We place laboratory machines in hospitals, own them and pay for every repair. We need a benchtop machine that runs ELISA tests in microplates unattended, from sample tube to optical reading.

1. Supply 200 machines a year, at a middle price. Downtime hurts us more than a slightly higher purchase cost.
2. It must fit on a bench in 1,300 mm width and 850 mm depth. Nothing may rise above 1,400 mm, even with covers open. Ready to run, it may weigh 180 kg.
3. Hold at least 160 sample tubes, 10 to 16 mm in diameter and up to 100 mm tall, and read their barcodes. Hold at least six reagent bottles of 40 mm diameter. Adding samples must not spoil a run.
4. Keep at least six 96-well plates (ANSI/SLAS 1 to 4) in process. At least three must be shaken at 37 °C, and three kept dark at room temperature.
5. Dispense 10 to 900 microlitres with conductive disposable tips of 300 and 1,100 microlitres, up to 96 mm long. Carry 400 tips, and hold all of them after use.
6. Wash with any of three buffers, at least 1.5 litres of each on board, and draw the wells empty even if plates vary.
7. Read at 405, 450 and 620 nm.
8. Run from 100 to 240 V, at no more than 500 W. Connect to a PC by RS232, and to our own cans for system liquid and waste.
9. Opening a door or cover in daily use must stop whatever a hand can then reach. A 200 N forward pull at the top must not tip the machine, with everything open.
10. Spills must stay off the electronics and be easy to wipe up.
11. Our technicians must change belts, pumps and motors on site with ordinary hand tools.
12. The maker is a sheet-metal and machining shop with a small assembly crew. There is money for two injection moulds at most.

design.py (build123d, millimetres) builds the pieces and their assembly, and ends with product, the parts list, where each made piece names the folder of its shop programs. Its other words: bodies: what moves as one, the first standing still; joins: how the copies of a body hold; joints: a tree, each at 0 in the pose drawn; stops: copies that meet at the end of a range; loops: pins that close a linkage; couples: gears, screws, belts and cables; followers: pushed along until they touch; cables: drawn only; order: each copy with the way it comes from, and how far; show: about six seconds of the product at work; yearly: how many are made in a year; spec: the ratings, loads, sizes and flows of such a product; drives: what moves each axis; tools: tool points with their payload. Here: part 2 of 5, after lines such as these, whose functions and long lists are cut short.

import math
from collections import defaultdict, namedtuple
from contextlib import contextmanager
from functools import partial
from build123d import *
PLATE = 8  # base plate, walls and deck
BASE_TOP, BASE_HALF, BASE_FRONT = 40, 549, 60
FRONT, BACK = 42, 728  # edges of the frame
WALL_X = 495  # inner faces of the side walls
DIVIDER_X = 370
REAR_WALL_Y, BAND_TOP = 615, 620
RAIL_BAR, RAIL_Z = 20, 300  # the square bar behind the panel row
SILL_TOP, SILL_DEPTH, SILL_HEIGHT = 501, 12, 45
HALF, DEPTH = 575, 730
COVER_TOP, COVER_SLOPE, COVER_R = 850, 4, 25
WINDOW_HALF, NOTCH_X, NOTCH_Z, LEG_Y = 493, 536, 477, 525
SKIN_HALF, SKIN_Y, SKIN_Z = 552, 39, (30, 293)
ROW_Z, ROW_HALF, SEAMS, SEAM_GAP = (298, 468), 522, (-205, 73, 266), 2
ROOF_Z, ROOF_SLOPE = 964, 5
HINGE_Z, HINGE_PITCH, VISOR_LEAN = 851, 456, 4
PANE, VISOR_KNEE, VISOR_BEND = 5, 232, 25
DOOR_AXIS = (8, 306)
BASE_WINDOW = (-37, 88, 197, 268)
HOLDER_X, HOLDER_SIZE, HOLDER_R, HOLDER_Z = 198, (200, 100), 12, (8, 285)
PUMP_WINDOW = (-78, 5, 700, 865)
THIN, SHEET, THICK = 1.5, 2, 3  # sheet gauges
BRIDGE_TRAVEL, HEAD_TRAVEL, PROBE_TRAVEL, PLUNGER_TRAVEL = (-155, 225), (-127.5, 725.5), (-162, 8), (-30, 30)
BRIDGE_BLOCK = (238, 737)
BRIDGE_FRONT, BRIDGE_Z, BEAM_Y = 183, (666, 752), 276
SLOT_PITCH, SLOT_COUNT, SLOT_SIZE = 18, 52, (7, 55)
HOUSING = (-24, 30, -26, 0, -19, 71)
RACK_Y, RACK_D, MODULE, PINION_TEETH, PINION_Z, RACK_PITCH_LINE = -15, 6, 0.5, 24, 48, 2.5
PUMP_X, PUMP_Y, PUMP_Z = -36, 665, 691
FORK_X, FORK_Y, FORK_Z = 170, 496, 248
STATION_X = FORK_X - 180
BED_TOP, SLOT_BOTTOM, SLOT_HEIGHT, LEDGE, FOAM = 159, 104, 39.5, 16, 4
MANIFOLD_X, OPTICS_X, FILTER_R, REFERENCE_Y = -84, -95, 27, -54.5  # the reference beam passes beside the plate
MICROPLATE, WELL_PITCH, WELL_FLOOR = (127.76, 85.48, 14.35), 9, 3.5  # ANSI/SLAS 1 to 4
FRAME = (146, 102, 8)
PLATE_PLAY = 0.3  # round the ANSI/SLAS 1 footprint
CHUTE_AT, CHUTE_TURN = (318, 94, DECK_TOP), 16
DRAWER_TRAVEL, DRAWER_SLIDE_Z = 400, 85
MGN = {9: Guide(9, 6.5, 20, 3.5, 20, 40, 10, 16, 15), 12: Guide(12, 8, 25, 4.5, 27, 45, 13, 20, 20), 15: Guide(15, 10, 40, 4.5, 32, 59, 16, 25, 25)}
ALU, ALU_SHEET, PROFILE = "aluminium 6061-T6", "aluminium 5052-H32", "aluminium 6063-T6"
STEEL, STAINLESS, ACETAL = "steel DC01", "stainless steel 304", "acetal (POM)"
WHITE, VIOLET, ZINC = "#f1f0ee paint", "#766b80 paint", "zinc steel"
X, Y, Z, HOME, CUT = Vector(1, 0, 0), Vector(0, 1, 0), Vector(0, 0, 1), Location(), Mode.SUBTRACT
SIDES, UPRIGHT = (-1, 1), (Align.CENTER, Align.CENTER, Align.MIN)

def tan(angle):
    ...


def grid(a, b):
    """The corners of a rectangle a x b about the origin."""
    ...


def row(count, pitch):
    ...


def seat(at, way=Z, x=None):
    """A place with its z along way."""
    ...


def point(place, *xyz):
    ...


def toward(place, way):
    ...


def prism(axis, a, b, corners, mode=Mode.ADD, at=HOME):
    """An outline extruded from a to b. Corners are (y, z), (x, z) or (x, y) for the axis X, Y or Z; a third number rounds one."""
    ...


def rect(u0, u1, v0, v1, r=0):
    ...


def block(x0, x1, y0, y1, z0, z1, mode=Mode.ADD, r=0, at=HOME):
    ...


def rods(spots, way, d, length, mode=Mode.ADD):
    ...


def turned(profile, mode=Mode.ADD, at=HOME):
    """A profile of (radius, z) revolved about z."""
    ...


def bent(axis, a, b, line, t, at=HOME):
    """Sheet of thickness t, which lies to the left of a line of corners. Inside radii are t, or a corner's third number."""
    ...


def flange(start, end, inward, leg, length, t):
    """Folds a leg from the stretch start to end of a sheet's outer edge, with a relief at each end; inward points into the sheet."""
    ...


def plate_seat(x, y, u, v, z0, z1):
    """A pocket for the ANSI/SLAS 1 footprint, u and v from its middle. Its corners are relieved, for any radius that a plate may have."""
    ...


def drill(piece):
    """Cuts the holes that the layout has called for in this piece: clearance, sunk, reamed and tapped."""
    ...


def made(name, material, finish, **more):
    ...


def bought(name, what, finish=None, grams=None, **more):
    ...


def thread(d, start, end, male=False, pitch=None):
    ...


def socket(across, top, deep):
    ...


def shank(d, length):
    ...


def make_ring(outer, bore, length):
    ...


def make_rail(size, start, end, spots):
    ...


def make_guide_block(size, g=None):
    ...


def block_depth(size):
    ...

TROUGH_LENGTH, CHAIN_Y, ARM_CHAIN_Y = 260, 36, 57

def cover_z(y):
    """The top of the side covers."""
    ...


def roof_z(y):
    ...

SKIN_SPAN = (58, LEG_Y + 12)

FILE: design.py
@made("Side skin", STEEL, VIOLET)
def make_side_skin():
    with BuildPart() as p:
        half, (low, high) = (SKIN_SPAN[1] - SKIN_SPAN[0]) / 2, SKIN_Z
        bent(Y, -half, half, [(SKIN_HALF - 25, low + 0.5), (SKIN_HALF, low + 0.5), (SKIN_HALF, high), (WALL_X + PLATE + THIN, high), (WALL_X + PLATE + THIN, high + 22)], THIN)
        drill("Side skin")
    return p.part


ROOF = Pos(0, 0, ROOF_Z) * Rot(ROOF_SLOPE, 0, 0)
VISOR = Pos(0, 0, HINGE_Z) * Rot(-VISOR_LEAN, 0, 0)
HOOD_KNOBS = [(40, 800), (155, 800)]


@made("Hood", ALU_SHEET, WHITE)
def make_hood():
    with BuildPart() as p:
        lip, reach = 8.5, (DEPTH - 0.5) / math.cos(math.radians(ROOF_SLOPE))
        bent(Y, -20, reach, [(WALL_X, -200), (WALL_X, 0), (-WALL_X, 0), (-WALL_X, -200)], SHEET, ROOF)
        above, front, back = point(ROOF, 0, lip, 5), point(ROOF, 0, lip, -2 * SHEET), point(ROOF, 0, reach, -2 * SHEET)
        prism(X, -HALF, HALF, [(front.Y, front.Z), (2.8, COVER_TOP - 6), (14, COVER_TOP - 6), (14, 786, 4), (192, 786, 4), (192, cover_z(192) - 6), (DEPTH - 4, cover_z(DEPTH) - 6), (DEPTH - 4, cover_z(DEPTH)), (back.Y, cover_z(DEPTH)), (back.Y, back.Z),
                               (DEPTH + 40, back.Z), (DEPTH + 40, 700), (-30, 700), (-30, above.Z), (above.Y, above.Z)], CUT)
        drill("Hood")
    return p.part


@made("Hood bracket", STAINLESS, "#cfc6bd stainless steel")
def make_hood_bracket():
    with BuildPart() as p:
        prism(X, 0, THICK, rect(13, 193, 785, 833, 4))
        drill("Hood bracket")
    return p.part


FANS = [(-330, 630), (330, 630)]


@made("Rear cover", ALU_SHEET, WHITE)
def make_rear_cover():
    with BuildPart() as p:
        step_z, top = cover_z(DEPTH) - 3, roof_z(DEPTH)
        half = [(WALL_X + 14, SKIN_Z[0], 3), (WALL_X + 14, step_z, 3), (WALL_X, step_z), (WALL_X, top, 3)]
        prism(Y, DEPTH, DEPTH + SHEET, half + [(-x, *rest) for x, *rest in half[::-1]])
        with BuildSketch(Plane.XZ.offset(-DEPTH)):
            with Locations(*FANS):
                with GridLocations(0, 8, 1, 8):
                    SlotOverall(60, 5)
            with Locations((0, 480), (0, 340)):
                with GridLocations(14, 0, 24, 1):
                    SlotOverall(60, 5, rotation=90)
            for _, at, width, height, *_ in REAR_UNITS.values():
                with Locations(at):
                    Rectangle(width + 0.4, height + 0.4)
            with Locations(SERIAL_AT):  # DE-9
                Rectangle(20.4, 11.4)
                SlotCenterToCenter(JACK_PITCH, 3.1)
        extrude(amount=-SHEET, mode=CUT)
        drill("Rear cover")
    return p.part


def panel(name, x0, x1, bottom, top):
    """A pan of the panel row; bottom and top are the depths of those flanges."""
    with BuildPart() as p:
        (z0, z1), corner = ROW_Z, 2 * SHEET
        bent(X, x0 + corner, x1 - corner, [(top, z1), (0, z1), (0, z0), (bottom, z0)], SHEET)
        bent(Z, z0 + corner, z1 - corner, [(x0, 14), (x0, 0), (x1, 0), (x1, 14)], SHEET)
        drill(name)
    return p.part


EDGES = [(a + SEAM_GAP / 2, b - SEAM_GAP / 2) for a, b in zip((-ROW_HALF, *SEAMS), (*SEAMS, ROW_HALF))]


@made("Left panel", ALU_SHEET, WHITE)
def make_left_panel():
    return panel("Left panel", *EDGES[0], 38, FRONT - 0.5)


@made("Rack door", ALU_SHEET, WHITE)
def make_rack_door():  # its short lower flange lets it drop to 100 degrees, under the way of the racks
    return panel("Rack door", *EDGES[1], 12.7, FRONT)


@made("Plate door", ALU_SHEET, WHITE)
def make_plate_door():
    return panel("Plate door", *EDGES[2], 14, FRONT)


@made("Right panel", ALU_SHEET, WHITE)
def make_right_panel():
    return panel("Right panel", *EDGES[3], 38, FRONT - 0.5)


@made("Name plate", ALU_SHEET, "#e9e5e3 paint")
def make_name_plate():
    with BuildPart() as p:
        prism(Y, -0.5, 0, rect(278, 510, 434, 459, 2))
        drill("Name plate")
    return p.part


@made("Trim", "PA12", "black plastic")
def make_trim():
    with BuildPart() as p:
        prism(Y, -20, 20, [(ROW_HALF, ROW_Z[0]), (NOTCH_X - 0.5, ROW_Z[0]), (NOTCH_X - 0.5, NOTCH_Z - 0.5), (WALL_X + 1, NOTCH_Z - 0.5), (WALL_X + 1, ROW_Z[1] + 1), (ROW_HALF, ROW_Z[1] + 1)])
        block(WALL_X, WALL_X + PLATE + 1, 16, 20, ROW_Z[1], NOTCH_Z, CUT)  # clears the wall
        block(WALL_X, WALL_X + PLATE + 1, -20, -16, ROW_Z[1], NOTCH_Z, CUT)
        prism(X, ROW_HALF + 3, NOTCH_X, rect(-17, 17, ROW_Z[0] + 26, ROW_Z[1], 3), CUT)
        drill("Trim")
    return p.part


HANDLE = 100  # between its screws


@bought("Handle", "bow handle, aluminium, 10 round, 100 between M4 holes", WHITE, 30, threads=[thread(4, (x, 0, 0), (x, 0, 10)) for x in row(2, HANDLE)])
def make_handle():
    with BuildPart() as p:
        with BuildLine(Plane.XZ) as path:
            FilletPolyline((-HANDLE / 2, 0), (-HANDLE / 2, 27), (HANDLE / 2, 27), (HANDLE / 2, 0), radius=13)
        with BuildSketch():
            with Locations((-HANDLE / 2, 0)):
                Circle(5)
        sweep(path=path.line)
        rods([(x, 0, 0) for x in row(2, HANDLE)], Z, 4, 10, CUT)
    return p.part


def make_light_pipe(d):
    with BuildPart() as p:
        turned([(0, -12), (d / 2 - 0.3, -12), (d / 2, -11), (d / 2, 0), (d / 2 + 1, 0), (d / 2 + 1, 0.4), (d / 3, 1), (0, 1)])
    return p.part


bought("Grey light pipe", "panel light pipe 4 x 12, diffuse", "#8f8a88 plastic", 0.2, material="PC")(partial(make_light_pipe, 4))
bought("Green light pipe", "panel light pipe 8 x 12, green", "#4fae32 plastic", 0.7, material="PC")(partial(make_light_pipe, 8))
for d in (4, 8):
    bought(f"Push-on clip {d}", f"push-on retaining clip for a shaft of {d}", "blackened steel", 0.2, material="spring steel")(partial(make_ring, d + 5, d, 0.8))
LAMP_Z = 398  # the middle of both lamp boards
LEFT_LAMPS = [(0, z) for z in row(4, 21)]
STATUS_LAMPS, POWER_LAMPS = [(x - 21, 48) for x in row(4, 14)], [(-5, 12), (-5, -8)]

DOOR_HINGE = "concealed friction hinge, die-cast zinc, 0.5 N m"


@bought("Door hinge arm", DOOR_HINGE, "black paint", 16)
def make_door_hinge_arm():  # the origin is on the axis
    with BuildPart() as p:
        reach = FRONT - RAIL_BAR - DOOR_AXIS[0]
        rods([(-5, 0, 0)], X, 10, 10)
        prism(X, -5, 5, [(-3, 0), (3, 0), (3, 6), (reach, 6), (reach, 13), (-3, 13)])
        block(-12, 12, reach - 3, reach, 6, 13)
        rods([(-5, 0, 0)], X, 5.05, 10, CUT)
        rods([(x, reach, 9.5) for x in (-8.5, 8.5)], -Y, 3.4, 3, CUT)
    return p.part


@bought("Door hinge shoe", DOOR_HINGE, "steel", 12, threads=[thread(3, (x, 1, -6), (x, 1, 3)) for x in (-17, 17)])
def make_door_hinge_shoe():
    with BuildPart() as p:
        rods([(-20, 0, 0)], X, 5, 40)
        for x0, x1 in ((-22, -5.05), (5.05, 22)):
            prism(X, x0, x1, [(-4, -6), (5, -6), (5, 3, 1), (-4, 3, 1)])
        rods([(x, 1, -6) for x in (-17, 17)], Z, 3, 9, CUT)
    return p.part


# The visor's frame has its origin on the hinge line, in the outer face of the panes.
KNEE_R, LEAF, LEAF_HOLES, HINGE_AXIS = 30, 6, [(x, 13) for x in (-12, 12)], -6
SKIRT_WAY = -Z.rotate(Axis.X, VISOR_BEND)
SKIRT = Pos(0, 0, -VISOR_KNEE) * Rot(VISOR_BEND, 0, 0)
SKIRT_LENGTH = (FRONT - point(VISOR * SKIRT, 0, PANE, 0).Y) / toward(VISOR, SKIRT_WAY).Y  # its inner edge meets the sill


@made("Visor", "acrylic", "clear")
def make_visor():
    with BuildPart() as p:
        hem = point(SKIRT, 0, 0, -SKIRT_LENGTH)
        bent(X, 2 - WINDOW_HALF, WINDOW_HALF - 2, [(0, -2), (0, -VISOR_KNEE, KNEE_R), (hem.Y, hem.Z)], PANE)
        drill("Visor")
    return p.part


@made("Upper pane", "acrylic", "clear")
def make_upper_pane():
    with BuildPart() as p:
        prism(Y, 0, PANE, rect(0.5 - WINDOW_HALF, WINDOW_HALF - 0.5, 2, ROOF_Z - HINGE_Z - 1.5, 3))
        drill("Upper pane")
    return p.part


@made("Upper hinge bar", ALU, "#d8d0ca aluminium")
def make_upper_hinge_bar():
    with BuildPart() as p:
        block(-WINDOW_HALF, WINDOW_HALF, PANE, PANE + 10, 3, 23)
        drill("Upper hinge bar")
    return p.part


@made("Bar bracket", STEEL, ZINC)
def make_bar_bracket():  # takes the hinges' torque from the bar into the hood
    with BuildPart() as p:
        bent(Z, -10, 10, [(WINDOW_HALF - 45, PANE + 10), (WINDOW_HALF, PANE + 10), (WINDOW_HALF, 70)], THICK)
        drill("Bar bracket")
    return p.part


@made("Lower hinge bar", ALU, "#d8d0ca aluminium")
def make_lower_hinge_bar():
    with BuildPart() as p:
        block(5 - WINDOW_HALF, WINDOW_HALF - 5, PANE, PANE + 8, -23, -3)
        drill("Lower hinge bar")
    return p.part


VISOR_HINGE = "friction hinge, die-cast zinc, black, 58 x 46, 2.2 N m"  # the three hold 6.6 N m; the visor weighs up to 4.9


def hinge_leaf(way, knuckles):
    """A leaf on the side way of the hinge line, with knuckles from x to x."""
    with BuildPart() as p:
        prism(Y, -LEAF, 0, [(-23, 6.2 * way), (23, 6.2 * way), (21, 23 * way, 9), (-21, 23 * way, 9)])
        fillet(p.faces().sort_by(Axis.Y)[0].edges().filter_by(lambda e: abs(e.center().Z) > 7), 2)
        for x0, x1 in knuckles:
            rods([(x0, HINGE_AXIS, 0)], X, 11.8, x1 - x0)
            prism(X, x0, x1, rect(-LEAF, 0, 2 * way, 7 * way))
        if way > 0:
            turned([(0, -29), (2.5, -29), (5.5, -23), (2.5, -23), (2.5, 23), (5.5, 23), (2.5, 29), (0, 29)], at=seat((0, HINGE_AXIS, 0), X))
        else:
            rods([(-23, HINGE_AXIS, 0)], X, 5.05, 46, CUT)
        for x, z in LEAF_HOLES:
            turned([(0, 0), (2.25, 0), (2.25, LEAF - 2.23), (4.48, LEAF), (0, LEAF)], CUT, seat((x, 0, z * way), -Y))
    return p.part


bought("Fixed hinge leaf", VISOR_HINGE, "#2b272c paint", 50)(partial(hinge_leaf, 1, [(-20, -10.05), (10.05, 20)]))
bought("Moving hinge leaf", VISOR_HINGE, "#2b272c paint", 36)(partial(hinge_leaf, -1, [(-10, 10)]))
GRIP = (104, 40, 43)
GRIP_SEAT = SKIRT * Pos(0, 0, GRIP[2] + 4 - SKIRT_LENGTH)


@made("Grip", "PA12", "#e6ddd3 plastic")
def make_grip():
    """An open tray with a rolled rim; its back lies on y = 0 and its rim on z = 0."""
    with BuildPart() as p:
        w, d, h = GRIP
        for wall, mode in ((0, Mode.ADD), (2.5, CUT)):
            for z, inset in ((0, 3), (wall - h, 9)):
                with BuildSketch(Plane.XY.offset(z)):
                    with Locations((0, -(d - inset) / 2 - wall)):
                        RectangleRounded(w - 2 * (inset + wall), d - inset - 4 * wall, 7 - wall)
            loft(mode=mode)
            if not wall:
                block(-w / 2, w / 2, -d, 0, -7, 0, r=10)
                fillet(p.faces().sort_by(Axis.Z)[-1].edges(), 2.5)
        drill("Grip")
    return p.part


@bought("Insert", "INSERT M3x5", "brass")
def make_insert():
    with BuildPart() as p:
        turned([(1.5, -5), (2, -5), (2, 0), (1.5, 0)])
    return p.part


CATCH_X, CATCH_Z = (-15, 15), 494  # two magnets pull the visor's strike with 30 N; 20 N there turn the hinges


@made("Visor strike", STEEL, WHITE)
def make_visor_strike():  # under the grip's screws
    with BuildPart() as p:
        top, knee = (point(VISOR * GRIP_SEAT, 0, PANE, z) for z in (-6, -19))
        bent(X, -42, 42, [(top.Y, top.Z), (knee.Y, knee.Z), (FRONT - THIN, SILL_TOP), (FRONT - THIN, CATCH_Z - 6)], THIN)
        drill("Visor strike")
    return p.part


def make_magnet(d, height):
    with BuildPart() as p:
        rods([(0, 0, 0)], Z, d, height)
        chamfer(p.edges().filter_by(GeomType.CIRCLE), 0.15)
    return p.part


for name, d, height in (("Guard magnet", 6, 3), ("Catch magnet", 10, 3), ("Rack magnet", 8, 4)):
    bought(name, f"MAGNET {d}x{height}", "nickel")(partial(make_magnet, d, height))
SWITCH_NOSE, SWITCH_GAP = 15, 2


@bought("Guard switch", "magnetic safety switch, 24 V 0.5 A, senses at the end of its M6 nose: on at 5 mm from a magnet 6 x 3, off at 12", "white plastic", 10, threads=[thread(6, (0, 0, 0), (0, 0, -SWITCH_NOSE), True)])
def make_guard_switch():
    with BuildPart() as p:
        turned([*shank(6, SWITCH_NOSE), (3, 0), (5, 0), (5, 21), (4, 22), (0, 22)])
    return p.part


@bought("Guard actuator", "actuator of a magnetic safety switch: magnet 6 x 3 in the face of a self-adhesive block 20 x 10 x 12", "white plastic", 4)
def make_guard_actuator():  # its face is on z = 0
    with BuildPart() as p:
        block(-10, 10, -5, 5, -12, 0, r=1)
    return p.part


# ---------------------------------------------------------------- drawer and tip waste

SCOOP = (110, 206, 208, 278)  # the opening into the holder, which takes 3.6 l under it; the controller counts the tips
HOOKS, HOOK_LIFT = [(HOLDER_X + x, z) for x in (-35, 35) for z in (60, 170)], 4  # the holder lifts off to be emptied while the drawer stays shut


@made("Drawer front", STEEL, VIOLET)
def make_drawer_front():
    with BuildPart() as p:
        (low, high), corner = SKIN_Z, 2 * THIN
        bent(Z, low + corner, high, [(-SKIN_HALF, SKIN_SPAN[0] - 2), (-SKIN_HALF, SKIN_Y), (SKIN_HALF, SKIN_Y), (SKIN_HALF, SKIN_SPAN[0] - 2)], THIN)
        bent(X, corner - SKIN_HALF, SKIN_HALF - corner, [(SKIN_Y, high), (SKIN_Y, low), (SKIN_SPAN[0] - 2, low)], THIN)
        prism(Y, SKIN_Y, SKIN_Y + THIN, rect(*BASE_WINDOW, 2), CUT)
        prism(Y, SKIN_Y, SKIN_Y + THIN, rect(*SCOOP, 5), CUT)
        with BuildSketch(Plane.XZ.offset(-SKIN_Y)):  # keyholes
            with Locations([(x, z + HOOK_LIFT) for x, z in HOOKS]):
                Circle(3.8)
            with Locations([(x, z + HOOK_LIFT / 2) for x, z in HOOKS]):
                SlotOverall(HOOK_LIFT + 4, 4.4, rotation=90)
        extrude(amount=-THIN, mode=CUT)
        drill("Drawer front")
    return p.part


@made("Base window", "acrylic", "clear")
def make_base_window():
    with BuildPart() as p:
        x0, x1, z0, z1 = BASE_WINDOW
        prism(Y, 0, 2, rect(x0 - 10, x1 + 10, z0 - 10, z1 + 10, 3))
    return p.part


DRAWER_SLIDE, SLIDE_SIZE = "drawer slide 45 x 12.7 x 550, ball bearing, 400 out, with hold-in detent 10 N", (550, 45, 12.7)
SLIDE_FIXINGS, SLIDE_TAPS = (40, 260, 480), (80, 330)


@bought("Drawer channel", DRAWER_SLIDE, ZINC, 380)
def make_drawer_channel():
    with BuildPart() as p:
        length, height, _ = SLIDE_SIZE
        block(0, length, -height / 2, height / 2, 0, 11)
        prism(X, 0, length - 3, [(-18.03, 1.5), (18.03, 1.5), (18.03, 9.03), (12.5, 9.03), (12.5, 11), (-12.5, 11), (-12.5, 9.03), (-18.03, 9.03)], CUT)
        for s in SIDES:
            block(length - DRAWER_TRAVEL - 23, length - DRAWER_TRAVEL - 13, s * 8, s * 12, 1.5, 4.5)
        rods([(x, 0, 0) for x in SLIDE_FIXINGS], Z, 4.5, 1.5, CUT)
    return p.part


@bought("Drawer runner", DRAWER_SLIDE, ZINC, 300, threads=[thread(4, (x, 0, SLIDE_SIZE[2]), (x, 0, 5)) for x in SLIDE_TAPS])
def make_drawer_runner():
    with BuildPart() as p:
        length, _, depth = SLIDE_SIZE
        prism(X, 0, length - 3, [(-18, 5), (18, 5), (18, 9), (12, 9), (12, depth), (-12, depth), (-12, 9), (-18, 9)])
        for s in SIDES:
            block(length - 13, length - 3, s * 8, s * 18, 1.53, 5)
        rods([(x, 0, 0) for x in SLIDE_FIXINGS], Z, 9, depth, CUT)
        rods([(x, 0, 0) for x in SLIDE_TAPS], Z, 4, depth, CUT)
    return p.part


DRAWER_X, TRAY_X, TRAY_Z, TRAY_BACK = WALL_X - SLIDE_SIZE[2], -354, 46, 394  # the whole tray comes out past the panel row
BOTTLE, BOTTLE_AT, BOTTLE_PITCH = (120, 84, 208), (-417, 88), 86
BOTTLE_CAP, BOTTLE_PORT = BOTTLE[2] + 14, BOTTLE[2] + 19


@made("Bottle tray", STEEL, VIOLET)
def make_bottle_tray():
    with BuildPart() as p:
        y0, y1, corner = SKIN_Y + THIN, TRAY_BACK, 2 * THIN
        bent(Y, y0 + corner, y1 - corner, [(-DRAWER_X, 110), (-DRAWER_X, TRAY_Z), (TRAY_X, TRAY_Z), (TRAY_X, 72)], THIN)
        bent(X, corner - DRAWER_X, TRAY_X - corner, [(y0, 200), (y0, TRAY_Z), (y1, TRAY_Z), (y1, 72)], THIN)
        drill("Bottle tray")
    return p.part


@made("Drawer arm", STEEL, VIOLET)
def make_drawer_arm():
    with BuildPart() as p:
        bent(Z, 55, 200, [(DRAWER_X - 50, SKIN_Y + THIN), (DRAWER_X, SKIN_Y + THIN), (DRAWER_X, 400)], THIN)
        prism(X, DRAWER_X - THIN, DRAWER_X, [(70, 200), (400, 105), (400, 200)], CUT)
        drill("Drawer arm")
    return p.part


@bought("Wash bottle", "rectangular bottle 2 l, HDPE; its cap has a dip tube with quick coupling, a vent, and a level switch with plugs", "#e8ecec plastic", 150, material="HDPE")
def make_wash_bottle():
    with BuildPart() as p:
        width, depth, height = BOTTLE
        block(-width / 2, width / 2, -depth / 2, depth / 2, 0, height, r=14)
        fillet(p.faces().sort_by(Axis.Z)[-1].edges(), 12)
        turned([(0, height), (22, height), (22, BOTTLE_CAP), (4, BOTTLE_CAP), (4, BOTTLE_PORT), (0, BOTTLE_PORT)])
    return p.part


def holder_outline(grow=0):
    w, d = HOLDER_SIZE
    return rect(-w / 2 - grow, w / 2 + grow, -d / 2 - grow, d / 2 + grow, HOLDER_R + grow)


@made("Waste holder", PROFILE, WHITE)
def make_waste_holder():
    with BuildPart() as p:
        prism(Z, *HOLDER_Z, holder_outline())
        prism(Z, *HOLDER_Z, holder_outline(-THICK), CUT)
        x0, x1, z0, z1 = SCOOP
        prism(Y, 0, HOLDER_SIZE[1], rect(x0 - HOLDER_X, x1 - HOLDER_X, z0, z1, 5), CUT)
        drill("Waste holder")
    return p.part


@bought("Shoulder screw", "shoulder screw DIN 923 M3x2", "stainless steel", 1, threads=[thread(3, (0, 0, 0), (0, 0, -4.5), True)])
def make_shoulder_screw():
    with BuildPart() as p:
        turned([*shank(3, 4.5), (1.5, 0), (2, 0), (2, 2), (3.5, 2), (3.5, 3.8), (0, 3.8)])
        block(-4, 4, -0.4, 0.4, 2.9, 3.8, CUT)
    return p.part


@made("Holder cap", "PA12", "#f1f0ee plastic")
def make_holder_cap():
    with BuildPart() as p:
        top, (w, d) = HOLDER_Z[1], HOLDER_SIZE
        prism(Z, top - 34, top + 6, holder_outline(3))
        fillet(p.faces().sort_by(Axis.Z)[-1].edges(), 5)
        prism(Z, top - 34, top, holder_outline(0.4), CUT)
        prism(Z, top, top + 3, holder_outline(-THICK), CUT)
        block(-w, w, d / 2 - 0.5, d, top - 34, top + 7, CUT)  # open toward the drawer front
    return p.part


@made("Holder floor", "PA12", "#f1f0ee plastic")
def make_holder_floor():
    with BuildPart() as p:
        low = HOLDER_Z[0]
        prism(Z, low - 2.5, low, holder_outline())
        prism(Z, low, low + 10, holder_outline(-THICK - 0.1))
        prism(Z, low, low + 10, holder_outline(-THICK - 2), CUT)
    return p.part


@made("Tip scoop", "PA12", "grey plastic")
def make_tip_scoop():  # leads the tips from the chute into the holder
    with BuildPart() as p:
        x0, x1, z0, z1 = SCOOP
        prism(X, x0 - 2, x1 + 2, [(0, z0 - 3), (36, z0 + 22), (36, z1), (0, z1)])
        prism(X, x0, x1, [(0, z0), (34, z0 + 24), (34, z1), (0, z1)], CUT)
        prism(Y, 0, 36, rect(x1 - 34, x1 + 2, z0 + 26, z1), CUT)  # passes under the chute as the drawer is pulled
        prism(Y, 0, 4, rect(x0 - 2, x1 + 2, z0 - 22, z0 - 1))
        drill("Tip scoop")
    return p.part


CHUTE_D, CHUTE_WALL = 28, 1.5
CHUTE_DROP, CHUTE_R, CHUTE_BEND, CHUTE_RUN = 62, 70, 58, 105  # a tip 96 long hangs free in the drop, and passes the bend
CHUTE_SEAT = Pos(CHUTE_AT) * Rot(0, 0, CHUTE_TURN)


@made("Tip chute", STAINLESS, "stainless steel")
def make_tip_chute():
    with BuildPart() as p:
        tangent = CHUTE_R * tan(CHUTE_BEND / 2)
        knee = -Z * (CHUTE_DROP + tangent)
        with BuildLine() as path:
            FilletPolyline((0, 0, 0), knee, knee - Z.rotate(Axis.Y, CHUTE_BEND) * (tangent + CHUTE_RUN), radius=CHUTE_R)
        with BuildSketch():
            Circle(CHUTE_D / 2)
            Circle(CHUTE_D / 2 - CHUTE_WALL, mode=CUT)
        sweep(path=path.line)
    return p.part


@made("Tip stripper", STAINLESS, "stainless steel")
def make_tip_stripper():  # the tip goes in at the keyhole's eye and is pulled off under its slot
    with BuildPart() as p:
        with BuildSketch():
            RectangleRounded(90, 52, 5)
            with Locations((-5, 0)):
                Circle(5.5, mode=CUT)
            SlotOverall(13, 6.2, mode=CUT)
        extrude(amount=SHEET)
        drill("Tip stripper")
    return p.part


WASH_CUP_OUTSIDE = [(2.5, -46), (3, -45), (3, -34), (10.5, -34), (11, -33.5), (11, 0), (15, 0), (15, 3)]
WASH_CUP_INSIDE = [(8, 3), (8, -26), (2, -26 - 6 / tan(59)), (2, -46)]


@made("Wash cup", ACETAL, "white plastic")
def make_wash_cup():  # the pipettor is primed and flushed into it; it drains by a tube 8 x 5
    with BuildPart() as p:
        turned(WASH_CUP_OUTSIDE + WASH_CUP_INSIDE)
    return p.part


# ---------------------------------------------------------------- pipettor

BRIDGE_HALF = WALL_X - MGN[12].height
BEAM_HALF = BRIDGE_HALF - PLATE
BEAM_SECTION = [(0, -41), (28, -41), (28, -37), (PLATE, -37, 2), (PLATE, 37, 2), (28, 37), (28, 41), (0, 41)]
BEAM_Z, CLAMP_Y = 709, 36


@made("Beam", PROFILE, "anodised aluminium")
def make_beam():  # an extruded channel
    with BuildPart() as p:
        prism(X, -BEAM_HALF, BEAM_HALF, BEAM_SECTION)
        drill("Beam")
    return p.part


def bridge_end(name, drop=0):
    with BuildPart() as p:
        low, high, lug = BRIDGE_Z[0] - drop, BRIDGE_Z[1] + 3, BRIDGE_BLOCK[0] + CLAMP_Y
        prism(X, 0, PLATE, [*rect(BRIDGE_FRONT, BEAM_Y + 28, low, high, 2)[:3], (lug + 13, high, 5.5), (lug + 13, high + 8, 2), (lug - 13, high + 8, 2), (lug - 13, high, 5.5), (BRIDGE_FRONT, high, 2)])
        drill(name)
    return p.part


@made("Left bridge end", ALU, "#8c8a8c aluminium")
def make_left_bridge_end():
    return bridge_end("Left bridge end")


@made("Right bridge end", ALU, "#8c8a8c aluminium")
def make_right_bridge_end():  # it reaches lower, to hold the head's bumpers
    return bridge_end("Right bridge end", 2)


@made("Bridge cover", ALU_SHEET, WHITE)
def make_bridge_cover():
    with BuildPart() as p:
        y, (low, high) = BRIDGE_FRONT - THIN, BRIDGE_Z
        prism(Y, y, BRIDGE_FRONT, rect(-BRIDGE_HALF, BRIDGE_HALF, low, high))
        with BuildSketch(Plane.XZ.offset(-y)):
            with Locations((0, (low + high) / 2 - 1)):
                with GridLocations(SLOT_PITCH, 0, SLOT_COUNT, 1):
                    SlotOverall(SLOT_SIZE[1], SLOT_SIZE[0], rotation=90)
            with Locations((0, high - 9)):
                with GridLocations(6 * SLOT_PITCH, 0, 9, 1):
                    Circle(1.5)
        extrude(amount=-THIN, mode=CUT)
        for z, inward in ((low, Z), (high, -Z)):
            flange((2 - BEAM_HALF, y, z), (BEAM_HALF - 2, y, z), inward, Y, 16, THIN)
        drill("Bridge cover")
    return p.part


SHAFT_BEARING, SHAFT_PULLEY_Z = (22, 7), PLATE + 4.5  # outside diameter and width; the driven pulley's flange, from the right wall's inner face
CROSS_SHAFT, LEAD_IN = (-WALL_X - PLATE, WALL_X + SHAFT_PULLEY_Z + 15.5), 0.5
CROSS_SHAFT_STEPS = [CROSS_SHAFT[0], CROSS_SHAFT[0] + SHAFT_BEARING[1], WALL_X + PLATE - SHAFT_BEARING[1], WALL_X + PLATE, CROSS_SHAFT[1]]
CROSS_SHAFT_ROUNDS = list(zip((8.005, 7.99, 8.002, 7.99), CROSS_SHAFT_STEPS, CROSS_SHAFT_STEPS[1:]))  # k5 in the left bearing, j5 in the right; the pulleys slide on
CROSS_SHAFT_FLATS = [(-WALL_X + 3, -WALL_X + 22), (WALL_X - 22, WALL_X - 3), (CROSS_SHAFT[1] - 8, CROSS_SHAFT[1])]


@made("Cross shaft", "stainless steel 303", "stainless steel")
def make_cross_shaft():
    with BuildPart() as p:
        for d, z0, z1 in CROSS_SHAFT_ROUNDS:
            rods([(0, 0, z0)], Z, d, z1 - z0)
        for k in (0, -1):
            chamfer(p.faces().sort_by(Axis.Z)[k].edges(), LEAD_IN)
        for z0, z1 in CROSS_SHAFT_FLATS:
            block(3.5, 5, -5, 5, z0, z1, CUT)
    return p.part


bought("Bearing outer ring", "BEARING 688", "steel")(partial(make_ring, 16, 10.7, 5))
bought("Bearing inner ring", "BEARING 688", "steel")(partial(make_ring, 10.6, 8, 5))
for ring, outer, bore, grams in (("outer", SHAFT_BEARING[0], 13.1, 10), ("inner", 13, 8, 4)):  # they follow the long shaft's sag
    bought(f"Shaft bearing {ring} ring", "self-aligning ball bearing 108, 8 x 22 x 7", "steel", grams)(partial(make_ring, outer, bore, SHAFT_BEARING[1]))

# The head's frame has its origin in the middle of its guide block's top face.
PINION_X = RACK_PITCH_LINE + MODULE * PINION_TEETH / 2
BUSH_D, BUSH_LENGTH, BUSH_FLANGE = 8, 9, 1
PROBE_TOP = HOUSING[4] - BUSH_FLANGE - PROBE_TRAVEL[1]
COLLAR_Z = HOUSING[5] + BUSH_FLANGE - PROBE_TRAVEL[0]
PROBE_LENGTH, CONE_LENGTH, RACK_ENTRY = 67, 65, 13
COLLAR_LENGTH, NECK, TAG, SPIGOT, SEAL_GAP = 20, 12, 0.5, 19, 0.1
GLAND_D, GLAND_DEPTH, TUBE_D, TUBE_FLANGE = 3.2, 1.5, 1.6, 0.3  # the seal is squeezed by 20% between the tube and the cone
RACK_SPAN = (PROBE_TOP - COLLAR_LENGTH - RACK_ENTRY, COLLAR_Z + COLLAR_LENGTH / 2)
RACK_GAPS = range(-10, 108)  # counted from the one in mesh
RACK_FLAT, RACK_FLAT_SPAN = 2.4, (-10, 168)  # from the axis; the spring plunger's pad runs on it, so the rack can't turn
BACKLASH = 0.04


@made("Head housing", ALU, "#55525a aluminium")
def make_head_housing():
    with BuildPart() as p:
        x0, x1, y0, y1, z0, z1 = HOUSING
        prism(Y, y0, y1, rect(x0, x1, z0, z1, 3))
        rods([(PINION_X, y0, PINION_Z)], Y, 22.2, 2.5, CUT)  # NEMA 17 pilot
        rods([(PINION_X, y0, PINION_Z)], Y, 14.5, y1 - y0, CUT)
        drill("Head housing")
    return p.part


@bought("Rack bush", "flanged polymer plain bearing ISO 3547, 6 x 8 x 10; its bore is 6 E10 once it is pressed into 8 H7", "#5a5d58 plastic", 0.4, material="PA6")
def make_rack_bush():  # drawn as pressed in
    with BuildPart() as p:
        turned([(3.025, -BUSH_LENGTH), (3.7, -BUSH_LENGTH), (BUSH_D / 2 + 0.01, 0.6 - BUSH_LENGTH), (BUSH_D / 2 + 0.01, 0), (6, 0), (6, BUSH_FLANGE), (3.025, BUSH_FLANGE)])
    return p.part

@made("Head arm", STEEL, ZINC)
def make_head_arm():  # carries the end of the head's cable chain
    with BuildPart() as p:
        block(-7, 7, HOUSING[2] + 2, HEAD_CHAIN_Y + 17, 0, SHEET, r=2)
        drill("Head arm")
    return p.part


HEAD_CHAIN_Y = MGN[15].height + PLATE + CHAIN_Y
RACK_THREAD = (RACK_SPAN[0], RACK_SPAN[0] + RACK_ENTRY + 2)
RACK_PROFILE = [(1, RACK_SPAN[0]), (2.4, RACK_SPAN[0]), (RACK_D / 2, RACK_SPAN[0] + 0.6), (RACK_D / 2, RACK_SPAN[1]), (1, RACK_SPAN[1])]


@made("Probe rack", "stainless steel 303", "stainless steel", threads=[thread(6, (0, 0, RACK_THREAD[0]), (0, 0, RACK_THREAD[1]), True)])
def make_probe_rack():
    with BuildPart() as p:
        turned(RACK_PROFILE)
        gap, root = math.pi * MODULE / 4 + BACKLASH / 2, RACK_PITCH_LINE - 1.25 * MODULE
        flank = [(r, gap + (r - RACK_PITCH_LINE) * tan(20)) for r in (root, RACK_D / 2 + 0.05)]
        with BuildSketch(Plane.XZ):
            with Locations([(0, PINION_Z + k * math.pi * MODULE) for k in RACK_GAPS]):
                Polygon(*[(r, -z) for r, z in flank], *flank[::-1], align=None)
        extrude(amount=RACK_D, both=True, mode=CUT)
        block(-RACK_D, RACK_D, -RACK_D, -RACK_FLAT, *RACK_FLAT_SPAN, CUT)
    return p.part


PINION_PROFILE = [(2.5, -4), (MODULE * (PINION_TEETH / 2 + 1), -4), (MODULE * (PINION_TEETH / 2 + 1), 4), (5, 4), (5, 11.7), (4.7, 12), (2.5, 12)]


@made("Pinion", "brass C360", "brass")
def make_pinion():
    with BuildPart() as p:
        turned(PINION_PROFILE)
        pitch = MODULE * PINION_TEETH / 2
        base, root = pitch * math.cos(math.radians(20)), pitch - 1.25 * MODULE

        def half_gap(r):
            roll = math.acos(min(base / r, 1))
            return (math.pi * MODULE / 4 + BACKLASH / 2) / pitch + math.tan(roll) - roll - tan(20) + math.radians(20)

        radii = (root, pitch - 0.2, pitch + MODULE + 0.05)
        upper = [(r * math.cos(half_gap(r)), r * math.sin(half_gap(r))) for r in radii]
        lower = [(x, -y) for x, y in upper]
        with BuildSketch(mode=Mode.PRIVATE) as gap:
            with BuildLine():
                ThreePointArc(*upper)
                ThreePointArc(*lower)
                Line(upper[0], lower[0])
                Polyline(upper[-1], (pitch + 2, 0), lower[-1])
            make_face()
        with BuildSketch(Plane.XY.offset(-4)):
            with PolarLocations(0, PINION_TEETH, start_angle=180 / PINION_TEETH):
                add(gap.sketch)
        extrude(amount=8, mode=CUT)
        drill("Pinion")
    return p.part


RACK_SEAT, CONE_SEAT = -COLLAR_LENGTH, SPIGOT - TAG + SEAL_GAP - PROBE_LENGTH  # floors in the probe body
PROBE_OUTSIDE = [(12, -PROBE_LENGTH), (13, 1 - PROBE_LENGTH), (13, -NECK - 1), (12, -NECK)]
BODY_THREADS = [(RACK_SEAT, RACK_SEAT - RACK_ENTRY - 2), (2.5 - PROBE_LENGTH, CONE_SEAT - 2)]


@made("Probe body", ACETAL, "#55525a plastic", threads=[thread(6, (0, 0, a), (0, 0, b)) for a, b in BODY_THREADS])
def make_probe_body():
    """It insulates the cone, which senses the liquid's level, from the rack."""
    with BuildPart() as p:
        (_, upper), (mouth, lower) = BODY_THREADS
        turned([*PROBE_OUTSIDE, (6.75, -NECK), (6.75, RACK_SEAT), (3, RACK_SEAT), (3, upper), (2.5, upper), (2.5, CONE_SEAT + 4), (1, CONE_SEAT + 4),
                (1, CONE_SEAT), (2.5, CONE_SEAT), (2.5, lower), (3, lower), (3, mouth), (3.25, mouth), (3.25, -PROBE_LENGTH)])
    return p.part


CONE_THREAD = (2.5, SPIGOT - 3)
CONE_PROFILE = [(1, -CONE_LENGTH), (2.2, -CONE_LENGTH), (2.8, 13.5 - CONE_LENGTH), (2.8, -22), (4.5, -18), (4.5, 0), (3, 0), (3, CONE_THREAD[1] - 0.6), (2.4, CONE_THREAD[1]), (2.4, SPIGOT),
                (GLAND_D / 2, SPIGOT), (GLAND_D / 2, SPIGOT - GLAND_DEPTH), (1, SPIGOT - GLAND_DEPTH)]


@made("Tip cone", "stainless steel 303", "#77747a stainless steel", threads=[thread(6, (0, 0, CONE_THREAD[0]), (0, 0, CONE_THREAD[1]), True)])
def make_tip_cone():  # its taper takes 300 and 1100 microlitre tips
    with BuildPart() as p:
        turned(CONE_PROFILE)
    return p.part


@bought("Probe tag", "solder tag M6, tinned brass", "nickel", 0.4, material="brass C260")
def make_probe_tag():
    with BuildPart() as p:
        rods([(0, 0, 0)], Z, 11, TAG)
        block(0, 15, -2, 2, 0, TAG, r=1)
        rods([(0, 0, 0)], Z, 6.4, TAG, CUT)
    return p.part


@bought("Spring plunger", "spring plunger M5 x 12 with flat acetal pad, 10 N", "stainless steel", 1.2, threads=[thread(5, (0, 0, 1.5), (0, 0, 13.5), True)])
def make_spring_plunger():  # with the motor's detent it holds the probe by 6 N when the power is off; the probe weighs 1.7
    with BuildPart() as p:
        turned([(0, 0), (1.7, 0), (1.7, 1.5), (2, 1.5), (2.5, 2), (2.5, 13.5), (0, 13.5)])
        socket(2.5, 13.5, 2)
    return p.part


@bought("Cone seal", "ORING 1.5x1", "black rubber", material="rubber FKM")
def make_cone_seal():
    with BuildPart() as p:
        Torus(1.25, 0.5)
    return p.part


TUBE_END = 8


@bought("Tube end", "flanged end of the PTFE tube 1/16 inch, bore 0.8", "#dfe8ee plastic", 0.03, material="PTFE")
def make_tube_end():  # its flange lies under the seal
    with BuildPart() as p:
        turned([(0.4, 0), (1.5, 0), (1.5, TUBE_FLANGE), (TUBE_D / 2, TUBE_FLANGE), (TUBE_D / 2, TUBE_END), (0.4, TUBE_END)])
    return p.part


COLLAR_PROFILE = [(3.025, 0), (6, 0), (6.5, 0.5), (6.5, COLLAR_LENGTH - 0.5), (6, COLLAR_LENGTH), (3.025, COLLAR_LENGTH)]


@made("Rack collar", "free-cutting steel 11SMnPb30", ZINC)
def make_rack_collar():  # the lower one is the target of the home switch
    with BuildPart() as p:
        turned(COLLAR_PROFILE)
        drill("Rack collar")
    return p.part


GUIDE_RISE, GUIDE_R, GUIDE_RUN = 12, 20, 16


@made("Tube guide", STAINLESS, "stainless steel")
def make_tube_guide():
    with BuildPart() as p:
        with BuildLine(Plane.XZ) as path:
            FilletPolyline((0, 0), (0, GUIDE_RISE + GUIDE_R), (GUIDE_R + GUIDE_RUN, GUIDE_RISE + GUIDE_R), radius=GUIDE_R)
        with BuildSketch():
            Circle(RACK_D / 2)
            Circle(RACK_D / 2 - 1, mode=CUT)
        sweep(path=path.line)
    return p.part


# The syringe pump's frame has its origin under the guide block, on the front face of the pump plate.
PUMP_DEPTH = PUMP_Y - REAR_WALL_Y - THIN
PUMP_SHELF, SYRINGE_X, SPINDLE_X, PUMP_AXIS_Y, VALVE_Z = -63, 14, -22, -25, 139


@made("Pump plate", STEEL, WHITE)
def make_pump_plate():
    with BuildPart() as p:
        half, top = 50, PUMP_WINDOW[3] - PUMP_Z + 2
        bent(Z, PUMP_SHELF + 6, top, [(-half - 22, -PUMP_DEPTH), (-half + THICK, -PUMP_DEPTH), (-half + THICK, 0), (half - THICK, 0), (half - THICK, -PUMP_DEPTH), (half + 22, -PUMP_DEPTH)], THICK)
        bent(X, SPINDLE_X - 22, SPINDLE_X + 22, [(-47, PUMP_SHELF - THICK), (THICK, PUMP_SHELF - THICK), (THICK, PUMP_SHELF + 20)], THICK)
        drill("Pump plate")
    return p.part


CARRIAGE_TOP = 26  # of the small screw-driven carriages, over the middle of their block


@made("Plunger carriage", STEEL, ZINC)
def make_plunger_carriage():
    with BuildPart() as p:
        y = -MGN[9].height
        prism(Z, CARRIAGE_TOP - THICK, CARRIAGE_TOP, [(SPINDLE_X - 14, y, 3), (SYRINGE_X + 13, y), (SYRINGE_X + 13, PUMP_AXIS_Y - 13, 3), (SPINDLE_X - 14, PUMP_AXIS_Y - 13, 3)])
        flange((SYRINGE_X - 13, y, CARRIAGE_TOP), (SYRINGE_X + 13, y, CARRIAGE_TOP), -Y, -Z, CARRIAGE_TOP + 14, THICK)
        drill("Plunger carriage")
    return p.part


SYRINGE = "glass syringe 1 ml, 60 stroke, PTFE plunger seal, 1/4-28 UNF"
PORT = dict(d=6.35, pitch=0.907)  # 1/4-28 UNF


@bought("Syringe barrel", SYRINGE, "clear", 14, material="glass", threads=[thread(start=(0, 0, 0), end=(0, 0, 6), male=True, **PORT)])
def make_syringe_barrel():
    with BuildPart() as p:
        turned([(0.5, 6), (PORT["d"] / 2, 6), (PORT["d"] / 2, 0), (5, 0), (5, -74), (2.32, -74), (2.32, -4), (0.5, -4)])
    return p.part


@bought("Syringe plunger", SYRINGE, "stainless steel", 9, threads=[thread(3, (0, 0, 0), (0, 0, 6))])
def make_syringe_plunger():
    with BuildPart() as p:
        tip = VALVE_Z - CARRIAGE_TOP - 4.5 - PLUNGER_TRAVEL[1]
        turned([(1.5, 0), (4.5, 0), (4.5, 8), (1.6, 8), (1.6, tip - 6), (2.3, tip - 6), (2.3, tip), (0, tip), (0, 6), (1.5, 6)])
    return p.part


VALVE_HOLES = [(-10, 16), (10, 16)]


@bought("Syringe valve", "3-way solenoid valve, PEEK, 24 V 3 W, 1/4-28 UNF ports", "#ddd5c4 plastic", 70, threads=[thread(start=(0, PUMP_AXIS_Y, 0), end=(0, PUMP_AXIS_Y, 7), **PORT)] + [thread(3, (x, 0, z), (x, -6, z)) for x, z in VALVE_HOLES])
def make_syringe_valve():
    with BuildPart() as p:
        block(-15, 15, PUMP_AXIS_Y - 9, 0, 0, 26, r=2)
        rods([(0, PUMP_AXIS_Y, 0)], Z, PORT["d"], 7, CUT)
        rods([(0, PUMP_AXIS_Y - 9, 16)], -Y, 7, 6)
        rods([(15, PUMP_AXIS_Y, 16)], X, 7, 6)
        rods([(x, 0, z) for x, z in VALVE_HOLES], -Y, 3, 6, CUT)
    return p.part


# ---------------------------------------------------------------- plate transport

MAST_X = DIVIDER_X - MGN[15].height  # its back
TRAVERSE_Z, TRAVERSE_BLOCK_Y, TRAVERSE_PULLEYS = (130, 330), 44, (152, 713)
LIFT_RAIL_Y, LIFT_SCREW, LIFT_MOTOR_Z = 16, (DIVIDER_X - 42, 70), 88
TABLE_TOP = FORK_Z - THICK - MGN[12].height
TABLE_BACK = MAST_X - THICK - MGN[12].height - FORK_X
SLIDE_BLOCK_X, FORK_HALF, TABLE_TIP = 118, 38, -95
RIB_Y, RIB_DEPTH, RIB_END = -10, (14, 44), TABLE_BACK - PLATE  # its middle, its depth at tip and root, and where it meets the bracket
FORK_PINS, CRADLE_PINS = [(-68.5, 30), (68.5, -30)], [(55, -47), (-55, 47)]


@made("Mast", STEEL, ZINC)
def make_mast():
    with BuildPart() as p:
        prism(X, -THICK, 0, [(-10, 42, 3), (46, 42, 3), (46, LIFT_MOTOR_Z), (91, LIFT_MOTOR_Z), (91, 414, 3), (-10, 414, 3)])
        flange((0, 49, LIFT_MOTOR_Z), (0, 91, LIFT_MOTOR_Z), Z, -X, MAST_X - LIFT_SCREW[0] + 22, THICK)
        drill("Mast")
    return p.part


@made("Lift table", STEEL, ZINC)
def make_lift_table():  # flat: rib and bracket give it its stiffness and its level
    with BuildPart() as p:
        back = TABLE_BACK
        prism(Z, -THICK, 0, [(TABLE_TIP, -24, 3), (back, -24, 3), (back, 49), (back + 5, 49), (back + 5, 85, 3), (back - 36, 85, 3), (back - 50, 49, 6), (TABLE_TIP, 38, 3)])
        drill("Lift table")
    return p.part


@made("Lift rib", ALU, "aluminium")
def make_lift_rib():  # its upper edge and its root are milled square in one set-up
    with BuildPart() as p:
        (tip, root), start = RIB_DEPTH, TABLE_TIP + 15
        prism(Y, RIB_Y - PLATE / 2, RIB_Y + PLATE / 2, [(start, -THICK), (start, -THICK - tip, 4), (RIB_END - 50, -THICK - root, 20), (RIB_END, -THICK - root), (RIB_END, -THICK)])
        drill("Lift rib")
    return p.part


@made("Lift bracket", ALU, "aluminium")
def make_lift_bracket():  # the fork is levelled across in the play of its four screws on the block
    with BuildPart() as p:
        prism(X, RIB_END, TABLE_BACK, rect(RIB_Y - 6, 46, -THICK - RIB_DEPTH[1], -THICK, 2))
        drill("Lift bracket")
    return p.part


@made("Fork", STAINLESS, "stainless steel")
def make_fork():
    with BuildPart() as p:
        x = SLIDE_BLOCK_X
        prism(Z, -THICK, 0, [(-73, -FORK_HALF, 3), (75, -FORK_HALF, 5), (95, -16, 5), (x + 15, -16, 3), (x + 15, 14, 1), (x + 9, 14, 1), (x + 9, 29, 2), (95, 29, 5), (75, FORK_HALF, 5), (-73, FORK_HALF, 3),
                             (-73, 23, 3), (58, 23, 8), (58, -23, 8), (-73, -23, 3)])
        drill("Fork")
    return p.part


FRAME_FLOOR = 2


@made("Plate frame", ALU, "anodised aluminium")
def make_plate_frame():
    with BuildPart() as p:
        (length, width, height), x, y = FRAME, MICROPLATE[0] / 2 + PLATE_PLAY, MICROPLATE[1] / 2 + PLATE_PLAY
        block(-length / 2, length / 2, -width / 2, width / 2, 0, height, r=6)
        plate_seat(0, 0, x, y, FRAME_FLOOR, height)
        block(-58, 58, -38, 38, 0, height, CUT, 5)
        drill("Plate frame")
    return p.part


@bought("Microplate", "microplate, 96 wells, ANSI/SLAS", "#dfe8ee plastic", 45, material="PS", prop=True)
def make_microplate():
    with BuildPart() as p:
        length, width, height = MICROPLATE
        block(-length / 2, length / 2, -width / 2, width / 2, 0, 2.4, r=3.2)
        block(2 - length / 2, length / 2 - 2, 2 - width / 2, width / 2 - 2, 2.4, height, r=2)
        rods([(x, y, WELL_FLOOR) for x in row(12, WELL_PITCH) for y in row(8, WELL_PITCH)], Z, 6.6, height, CUT)
    return p.part


# ---------------------------------------------------------------- incubators

SLOT_HALF, SLOT_SPAN, SLOT_WALL, SLOT_FLOOR = 58, (-76, 74), 6, 2.5
LID_TOP, LID_BACK = SLOT_HEIGHT + THIN, SLOT_SPAN[0] - 2 * THIN
SLOT_LEVELS = [SLOT_BOTTOM + k * (LID_TOP + FOAM) for k in range(4)]
STACK_TOP = SLOT_LEVELS[-1] + LID_TOP + FOAM
TOP_SLOT_LIFT = SLOT_LEVELS[-1] + LEDGE + 4 - FORK_Z  # the frame passes 1 over the slot's dowels
STAND_BACK, STAND_FRONT = LID_BACK - FOAM - SHEET, 24  # a stand is no deeper than wide, so the brake's punch clears it
SLOT_SCREWS = [(x, 28) for x in (-56, 16)]  # in each side wall
SLOT_INSIDE = SLOT_HALF - SLOT_WALL
SLOT_SIDE = [(SLOT_HALF, 0), (SLOT_HALF, SLOT_HEIGHT), (SLOT_INSIDE, SLOT_HEIGHT), (SLOT_INSIDE, LEDGE), (42.5, LEDGE), (42.5, LEDGE - THICK), (SLOT_INSIDE, LEDGE - THICK), (SLOT_INSIDE, SLOT_FLOOR)]
SLOT_SECTION = SLOT_SIDE + [(-y, z) for y, z in SLOT_SIDE[::-1]]


@made("Incubator slot", PROFILE, "black anodised aluminium")
def make_incubator_slot():
    with BuildPart() as p:
        prism(X, *SLOT_SPAN, SLOT_SECTION)
        drill("Incubator slot")
    return p.part


LEAD_Z = SLOT_FLOOR + 4
HEATER_LEADS = [(STAND_BACK, 0, z + LEAD_Z) for z in SLOT_LEVELS]


@made("Slot lid", ALU_SHEET, "black anodised aluminium")
def make_slot_lid():  # ceiling and back of a slot: no foam faces the wells, and all is wiped through the mouth
    with BuildPart() as p:
        bent(Y, -SLOT_HALF, SLOT_HALF, [(SLOT_SPAN[1], LID_TOP), (LID_BACK, LID_TOP), (LID_BACK, 0)], THIN)
        rods([(LID_BACK, 0, LEAD_Z)], X, 6, THIN, CUT)
    return p.part


@bought("Grommet", "rubber grommet for a hole of 7 in sheet of 2, bore 4", "black rubber", 0.2, material="rubber EPDM")
def make_grommet():
    with BuildPart() as p:
        turned([(2, -1.2), (4.5, -1.2), (4.5, 0), (3.5, 0), (3.5, SHEET), (3.95, SHEET), (3.3, SHEET + 1.2), (2, SHEET + 1.2)])
    return p.part


# A stroke of 1 would fret rolling balls, so the shaker slides on polymer that runs dry: two rails to each stage, two carriages on each rail.
PLAIN = MGN[12]._replace(length=34, along=15)
PLAIN_RAIL, PLAIN_SCREWS, PLAIN_CARRIAGES = 112, row(3, 50), row(2, 58)
SHAKER_X, SHAKER_MIDDLE, SHAKER_GAUGES = -130, -20, (60, 64)  # the crank; the middle of the stages, under the stack's weight; their rails' distance
CROSS_PLATE_Z = BASE_TOP + PLAIN.height
SHAKER_TABLE_TOP, SHAKER_TABLE_HALF = CROSS_PLATE_Z + 2 * PLATE + PLAIN.height, SLOT_HALF + FOAM
SHAKER_MOTOR_Z = SHAKER_TABLE_TOP + 11
PLAIN_GUIDE = f"miniature plain linear guide size 12: hard anodised aluminium rail {PLAIN_RAIL} long, two preloaded carriages with dry-running polymer liners"
bought("Shaker rail", PLAIN_GUIDE, "#55525a aluminium", 25)(partial(make_rail, 12, -PLAIN_RAIL / 2, PLAIN_RAIL / 2, PLAIN_SCREWS))
bought("Shaker block", PLAIN_GUIDE, "zinc", 34, threads=[thread(3, (u, v, PLAIN.height), (u, v, PLAIN.height - block_depth(12))) for u, v in grid(PLAIN.along, PLAIN.across)])(partial(make_guide_block, 12, PLAIN))


def stand(half, low):
    """Sides and back of a stack; half is half its width outside."""
    bent(Z, low, STACK_TOP, [(STAND_FRONT, half), (STAND_BACK, half), (STAND_BACK, -half), (STAND_FRONT, -half)], SHEET)


@made("Incubator stand", ALU_SHEET, "black anodised aluminium")
def make_incubator_stand():
    with BuildPart() as p:
        low = SHAKER_TABLE_TOP - PLATE - 4
        stand(SHAKER_TABLE_HALF + SHEET, low)
        prism(X, STAND_BACK, STAND_BACK + SHEET, rect(-22, 22, low - 5, SHAKER_TABLE_TOP + 2, 3), CUT)  # for the table's arm
        rods(HEATER_LEADS, X, 7, SHEET, CUT)
        drill("Incubator stand")
    return p.part


@made("Dark stand", ALU_SHEET, "black anodised aluminium")
def make_dark_stand():
    with BuildPart() as p:
        stand(SLOT_HALF + SHEET, BASE_TOP)
        flange((-68, SLOT_HALF, BASE_TOP), (STAND_FRONT, SLOT_HALF, BASE_TOP), Z, Y, 22, SHEET)
        flange((STAND_BACK + SHEET, -48, BASE_TOP), (STAND_BACK + SHEET, 48, BASE_TOP), Z, -X, 22, SHEET)
        drill("Dark stand")
    return p.part


@made("Insulation", "foam", "dark grey foam")
def make_insulation():
    with BuildPart() as p:
        prism(Y, -FOAM / 2, FOAM / 2, rect(*SLOT_SPAN, SLOT_BOTTOM, STACK_TOP, 3))
        rods([(x, -FOAM / 2, level + z) for level in SLOT_LEVELS for x, z in SLOT_SCREWS], Y, 6.2, FOAM, CUT)
    return p.part


@made("Back insulation", "foam", "dark grey foam")
def make_back_insulation():
    with BuildPart() as p:
        prism(X, LID_BACK - FOAM, LID_BACK, rect(SHEET - SLOT_HALF, SLOT_HALF - SHEET, SLOT_BOTTOM - 4, STACK_TOP, 3))
        rods(HEATER_LEADS, X, 8.5, SHEET + FOAM, CUT)
    return p.part


@made("Slot pad", "foam", "dark grey foam")
def make_slot_pad():  # it parts a slot's lid from the next one's heater
    with BuildPart() as p:
        block(*SLOT_SPAN, -SLOT_HALF, SLOT_HALF, LID_TOP, LID_TOP + FOAM, r=2)
    return p.part


@bought("Heater", "self-adhesive silicone heater mat 24 V 30 W with NTC sensor, thermostat and thermal fuse", "#b4492f rubber", 25, material="silicone")
def make_heater():
    with BuildPart() as p:
        block(-70, 70, -42, 42, 0, 1.5, r=4)
        block(-70, -58, -6, 6, 1.5, 6, r=2)
    return p.part


@made("Cross plate", ALU, "aluminium")
def make_cross_plate():  # between the shaker's two stages
    with BuildPart() as p:
        block(-48, 48, -57, 57, 0, PLATE, r=4)
        drill("Cross plate")
    return p.part


@made("Shaker table", ALU, "aluminium")
def make_shaker_table():
    with BuildPart() as p:
        half = [(STAND_FRONT + 6, SHAKER_TABLE_HALF, 6), (-66, SHAKER_TABLE_HALF, 6), (-76, 14, 12), (SHAKER_X - 14, 14, 6)]
        prism(Z, -PLATE, 0, half + [(x, -y, r) for x, y, r in half[::-1]])
        drill("Shaker table")
    return p.part


@made("Shaker bracket", STEEL, ZINC)
def make_shaker_bracket():
    with BuildPart() as p:
        top = SHAKER_MOTOR_Z - THICK
        bent(X, -24, 24, [(-56, BASE_TOP), (-32, BASE_TOP), (-32, top), (32, top), (32, BASE_TOP), (56, BASE_TOP)], THICK)
        drill("Shaker bracket")
    return p.part


ECCENTRIC_PROFILE = [(0, 0), (7, 0), (7, 6.5), (4.003, 6.5), (4.003, 11.7), (3.7, 12), (0, 12)]  # k5 in the bearing


@made("Eccentric", "stainless steel 303", "stainless steel")
def make_eccentric():  # its bore is off centre by the orbit's radius
    with BuildPart() as p:
        turned(ECCENTRIC_PROFILE)
        drill("Eccentric")
    return p.part


DOOR_X, DOOR_BLOCK, DOOR_SCREW = STATION_X + SLOT_SPAN[1] + 1.5, (96, 723, 150), (136, 699, 88)
DOOR_FLOAT, DOOR_PINS = 2, [(DOOR_BLOCK[1] - 29, DOOR_BLOCK[2] + z) for z in (-19, 15)]  # the carriage only lifts the blade; two guides hold its edges
GUIDE_X, GUIDE_MOUTHS, GUIDE_Z = DOOR_X - 2.5, (428, 703), (56, 414)  # their backs lie on reader bed, bay tray and door column
GUIDE_T, GUIDE_W, GROOVE, GROOVE_DEPTH, GUIDE_SCREW = 7, 16, SHEET + 0.4, 6, 11.5
GUIDE_SIDE = [(GUIDE_T / 2, -GUIDE_W), (GUIDE_T / 2, 0), (GROOVE / 2, 0), (GROOVE / 2, -GROOVE_DEPTH)]
GUIDE_SECTION = GUIDE_SIDE + [(-x, y) for x, y in GUIDE_SIDE[::-1]]


@made("Incubator door", ALU_SHEET, "black anodised aluminium")
def make_incubator_door():  # one blade shuts all eight mouths; it stands 1.5 off them, as the heated ones orbit
    with BuildPart() as p:
        prism(X, DOOR_X, DOOR_X + SHEET, rect(GUIDE_MOUTHS[0] - GROOVE_DEPTH + 0.5, GUIDE_MOUTHS[1] + GROOVE_DEPTH - 0.5, SLOT_BOTTOM - 2, STACK_TOP - 2, 3))
        drill("Incubator door")
    return p.part


@made("Door guide", ACETAL, "white plastic")
def make_door_guide():  # the rear one is the front one, turned end for end
    with BuildPart() as p:
        prism(Z, *row(2, GUIDE_Z[1] - GUIDE_Z[0]), GUIDE_SECTION)
        drill("Door guide")
    return p.part


@bought("Door pin", f"shoulder screw 4 x {SHEET + 2 * DOOR_FLOAT}, M3", "stainless steel", 1.5, threads=[thread(3, (0, 0, 0), (0, 0, -4), True)])
def make_door_pin():
    with BuildPart() as p:
        top = SHEET + 2 * DOOR_FLOAT
        turned([*shank(3, 4), (1.5, 0), (2, 0), (2, top), (3.5, top), (3.5, top + 3), (0, top + 3)])
        socket(2, top + 3, 1.8)
    return p.part


@made("Door column", STEEL, ZINC)
def make_door_column():
    with BuildPart() as p:
        (x, y, _), (u, _, shelf), side, top = DOOR_BLOCK, DOOR_SCREW, GUIDE_X - THICK, 340
        prism(Y, y, y + THICK, [(x - 26, BASE_TOP), (u - 25, BASE_TOP), (u - 25, shelf), (u + 22, shelf), (u + 22, 170, 3), (x + 12, top, 3), (side, top), (side, GUIDE_Z[0]), (x - 26, GUIDE_Z[0])])
        flange((x - 26, y + THICK, BASE_TOP), (u - 25, y + THICK, BASE_TOP), Z, -Y, 56, THICK)
        flange((u - 22, y + THICK, shelf), (u + 22, y + THICK, shelf), Z, -Y, 50, THICK)
        flange((side, y + THICK, GUIDE_Z[0]), (side, y + THICK, top), X, -Y, 22, THICK)
        drill("Door column")
    return p.part


@made("Door carriage", STEEL, ZINC)
def make_door_carriage():
    with BuildPart() as p:
        x, y, top, side = DOOR_BLOCK[0], DOOR_BLOCK[1] - MGN[12].height, DOOR_BLOCK[2] + CARRIAGE_TOP, DOOR_X + SHEET + DOOR_FLOAT
        prism(Z, top - THICK, top, [(side, y - 24), (DOOR_SCREW[0] + 14, y - 24, 3), (DOOR_SCREW[0] + 14, y, 3), (x - 15, y), (x - 15, y - 8), (side, y - 8)])
        flange((x - 15, y, top), (x + 15, y, top), -Y, -Z, CARRIAGE_TOP + 15, THICK)
        flange((side, y - 24, top), (side, y - 8, top), X, -Z, CARRIAGE_TOP + 25, THICK)
        drill("Door carriage")
    return p.part



BED_X, BED_BACK, BED_LEG = (-245, 70), 114, BASE_TOP - BED_TOP
FEED_BLOCK, FEED_PULLEYS = (-30, 65), (-172, 22)
CRADLE_TOP = MGN[12].height + THICK
COLUMN_Y, MANIFOLD_BLOCK_Z, MANIFOLD_SCREW = -85, 69, (MANIFOLD_X - 33, -61)
MANIFOLD_TOP = MANIFOLD_BLOCK_Z + CARRIAGE_TOP - THICK
MANIFOLD = (-10, 18, -44, 44, -20, 0)
JACKS, JACK_GAP = [(13, -35), (13, 35), (-5, 0)], 3  # three screws set the manifold's height and level, 2 each way; two thumb screws draw it up against them
SUCTION, FILLING = dict(x=-1.5, bore=(-2.5, -6.5), d=1.2, end=-40), dict(x=1.5, bore=(3, -14), d=1, end=-34)  # the stroke reaches 2.5 past a well's floor
FLOAT = 13  # the arm only rests on its nut: the suction needles land on the floor under its weight, and it stays behind by this much at most
FIN_TOP, FLAP_PIVOT, FLAP_OFFSET, FLAP_DROP = 39, (24, 35), 8, 34.5
FLAP_OPEN = math.degrees(math.atan2(FLAP_DROP, FLAP_OFFSET) + math.asin((FIN_TOP - FLAP_PIVOT[1]) / math.hypot(FLAP_DROP, FLAP_OFFSET)))  # its edge lies on the fin


def bed(front):
    (x0, x1), low = BED_X, BED_LEG
    bent(Y, front, BED_BACK, [(x0 - 25, low), (x0, low), (x0, -THICK), (x1, -THICK), (x1, low), (x1 + 25, low)], THICK)
    prism(X, x1, x1 + THICK, rect(-35, 85, low + 25, -28, 10), CUT)


@made("Washer bed", STAINLESS, "stainless steel")
def make_washer_bed():
    with BuildPart() as p:
        y = COLUMN_Y - THICK
        bed(y)
        flange((MANIFOLD_SCREW[0] - 24, y, -THICK), (MANIFOLD_X + 24, y, -THICK), Y, Z, 115, THICK)
        drill("Washer bed")
    return p.part


@made("Reader bed", STEEL, "black paint")
def make_reader_bed():
    with BuildPart() as p:
        bed(-61)
        block(OPTICS_X - 4, OPTICS_X + 4, -36, 36, -THICK, 0, CUT, 3)
        drill("Reader bed")
    return p.part


CABLE_WAY, CABLE_WAYS = 12, [(-232, 68), (-72, 46.5)]  # for the leads of the detector and of the feed's home switch
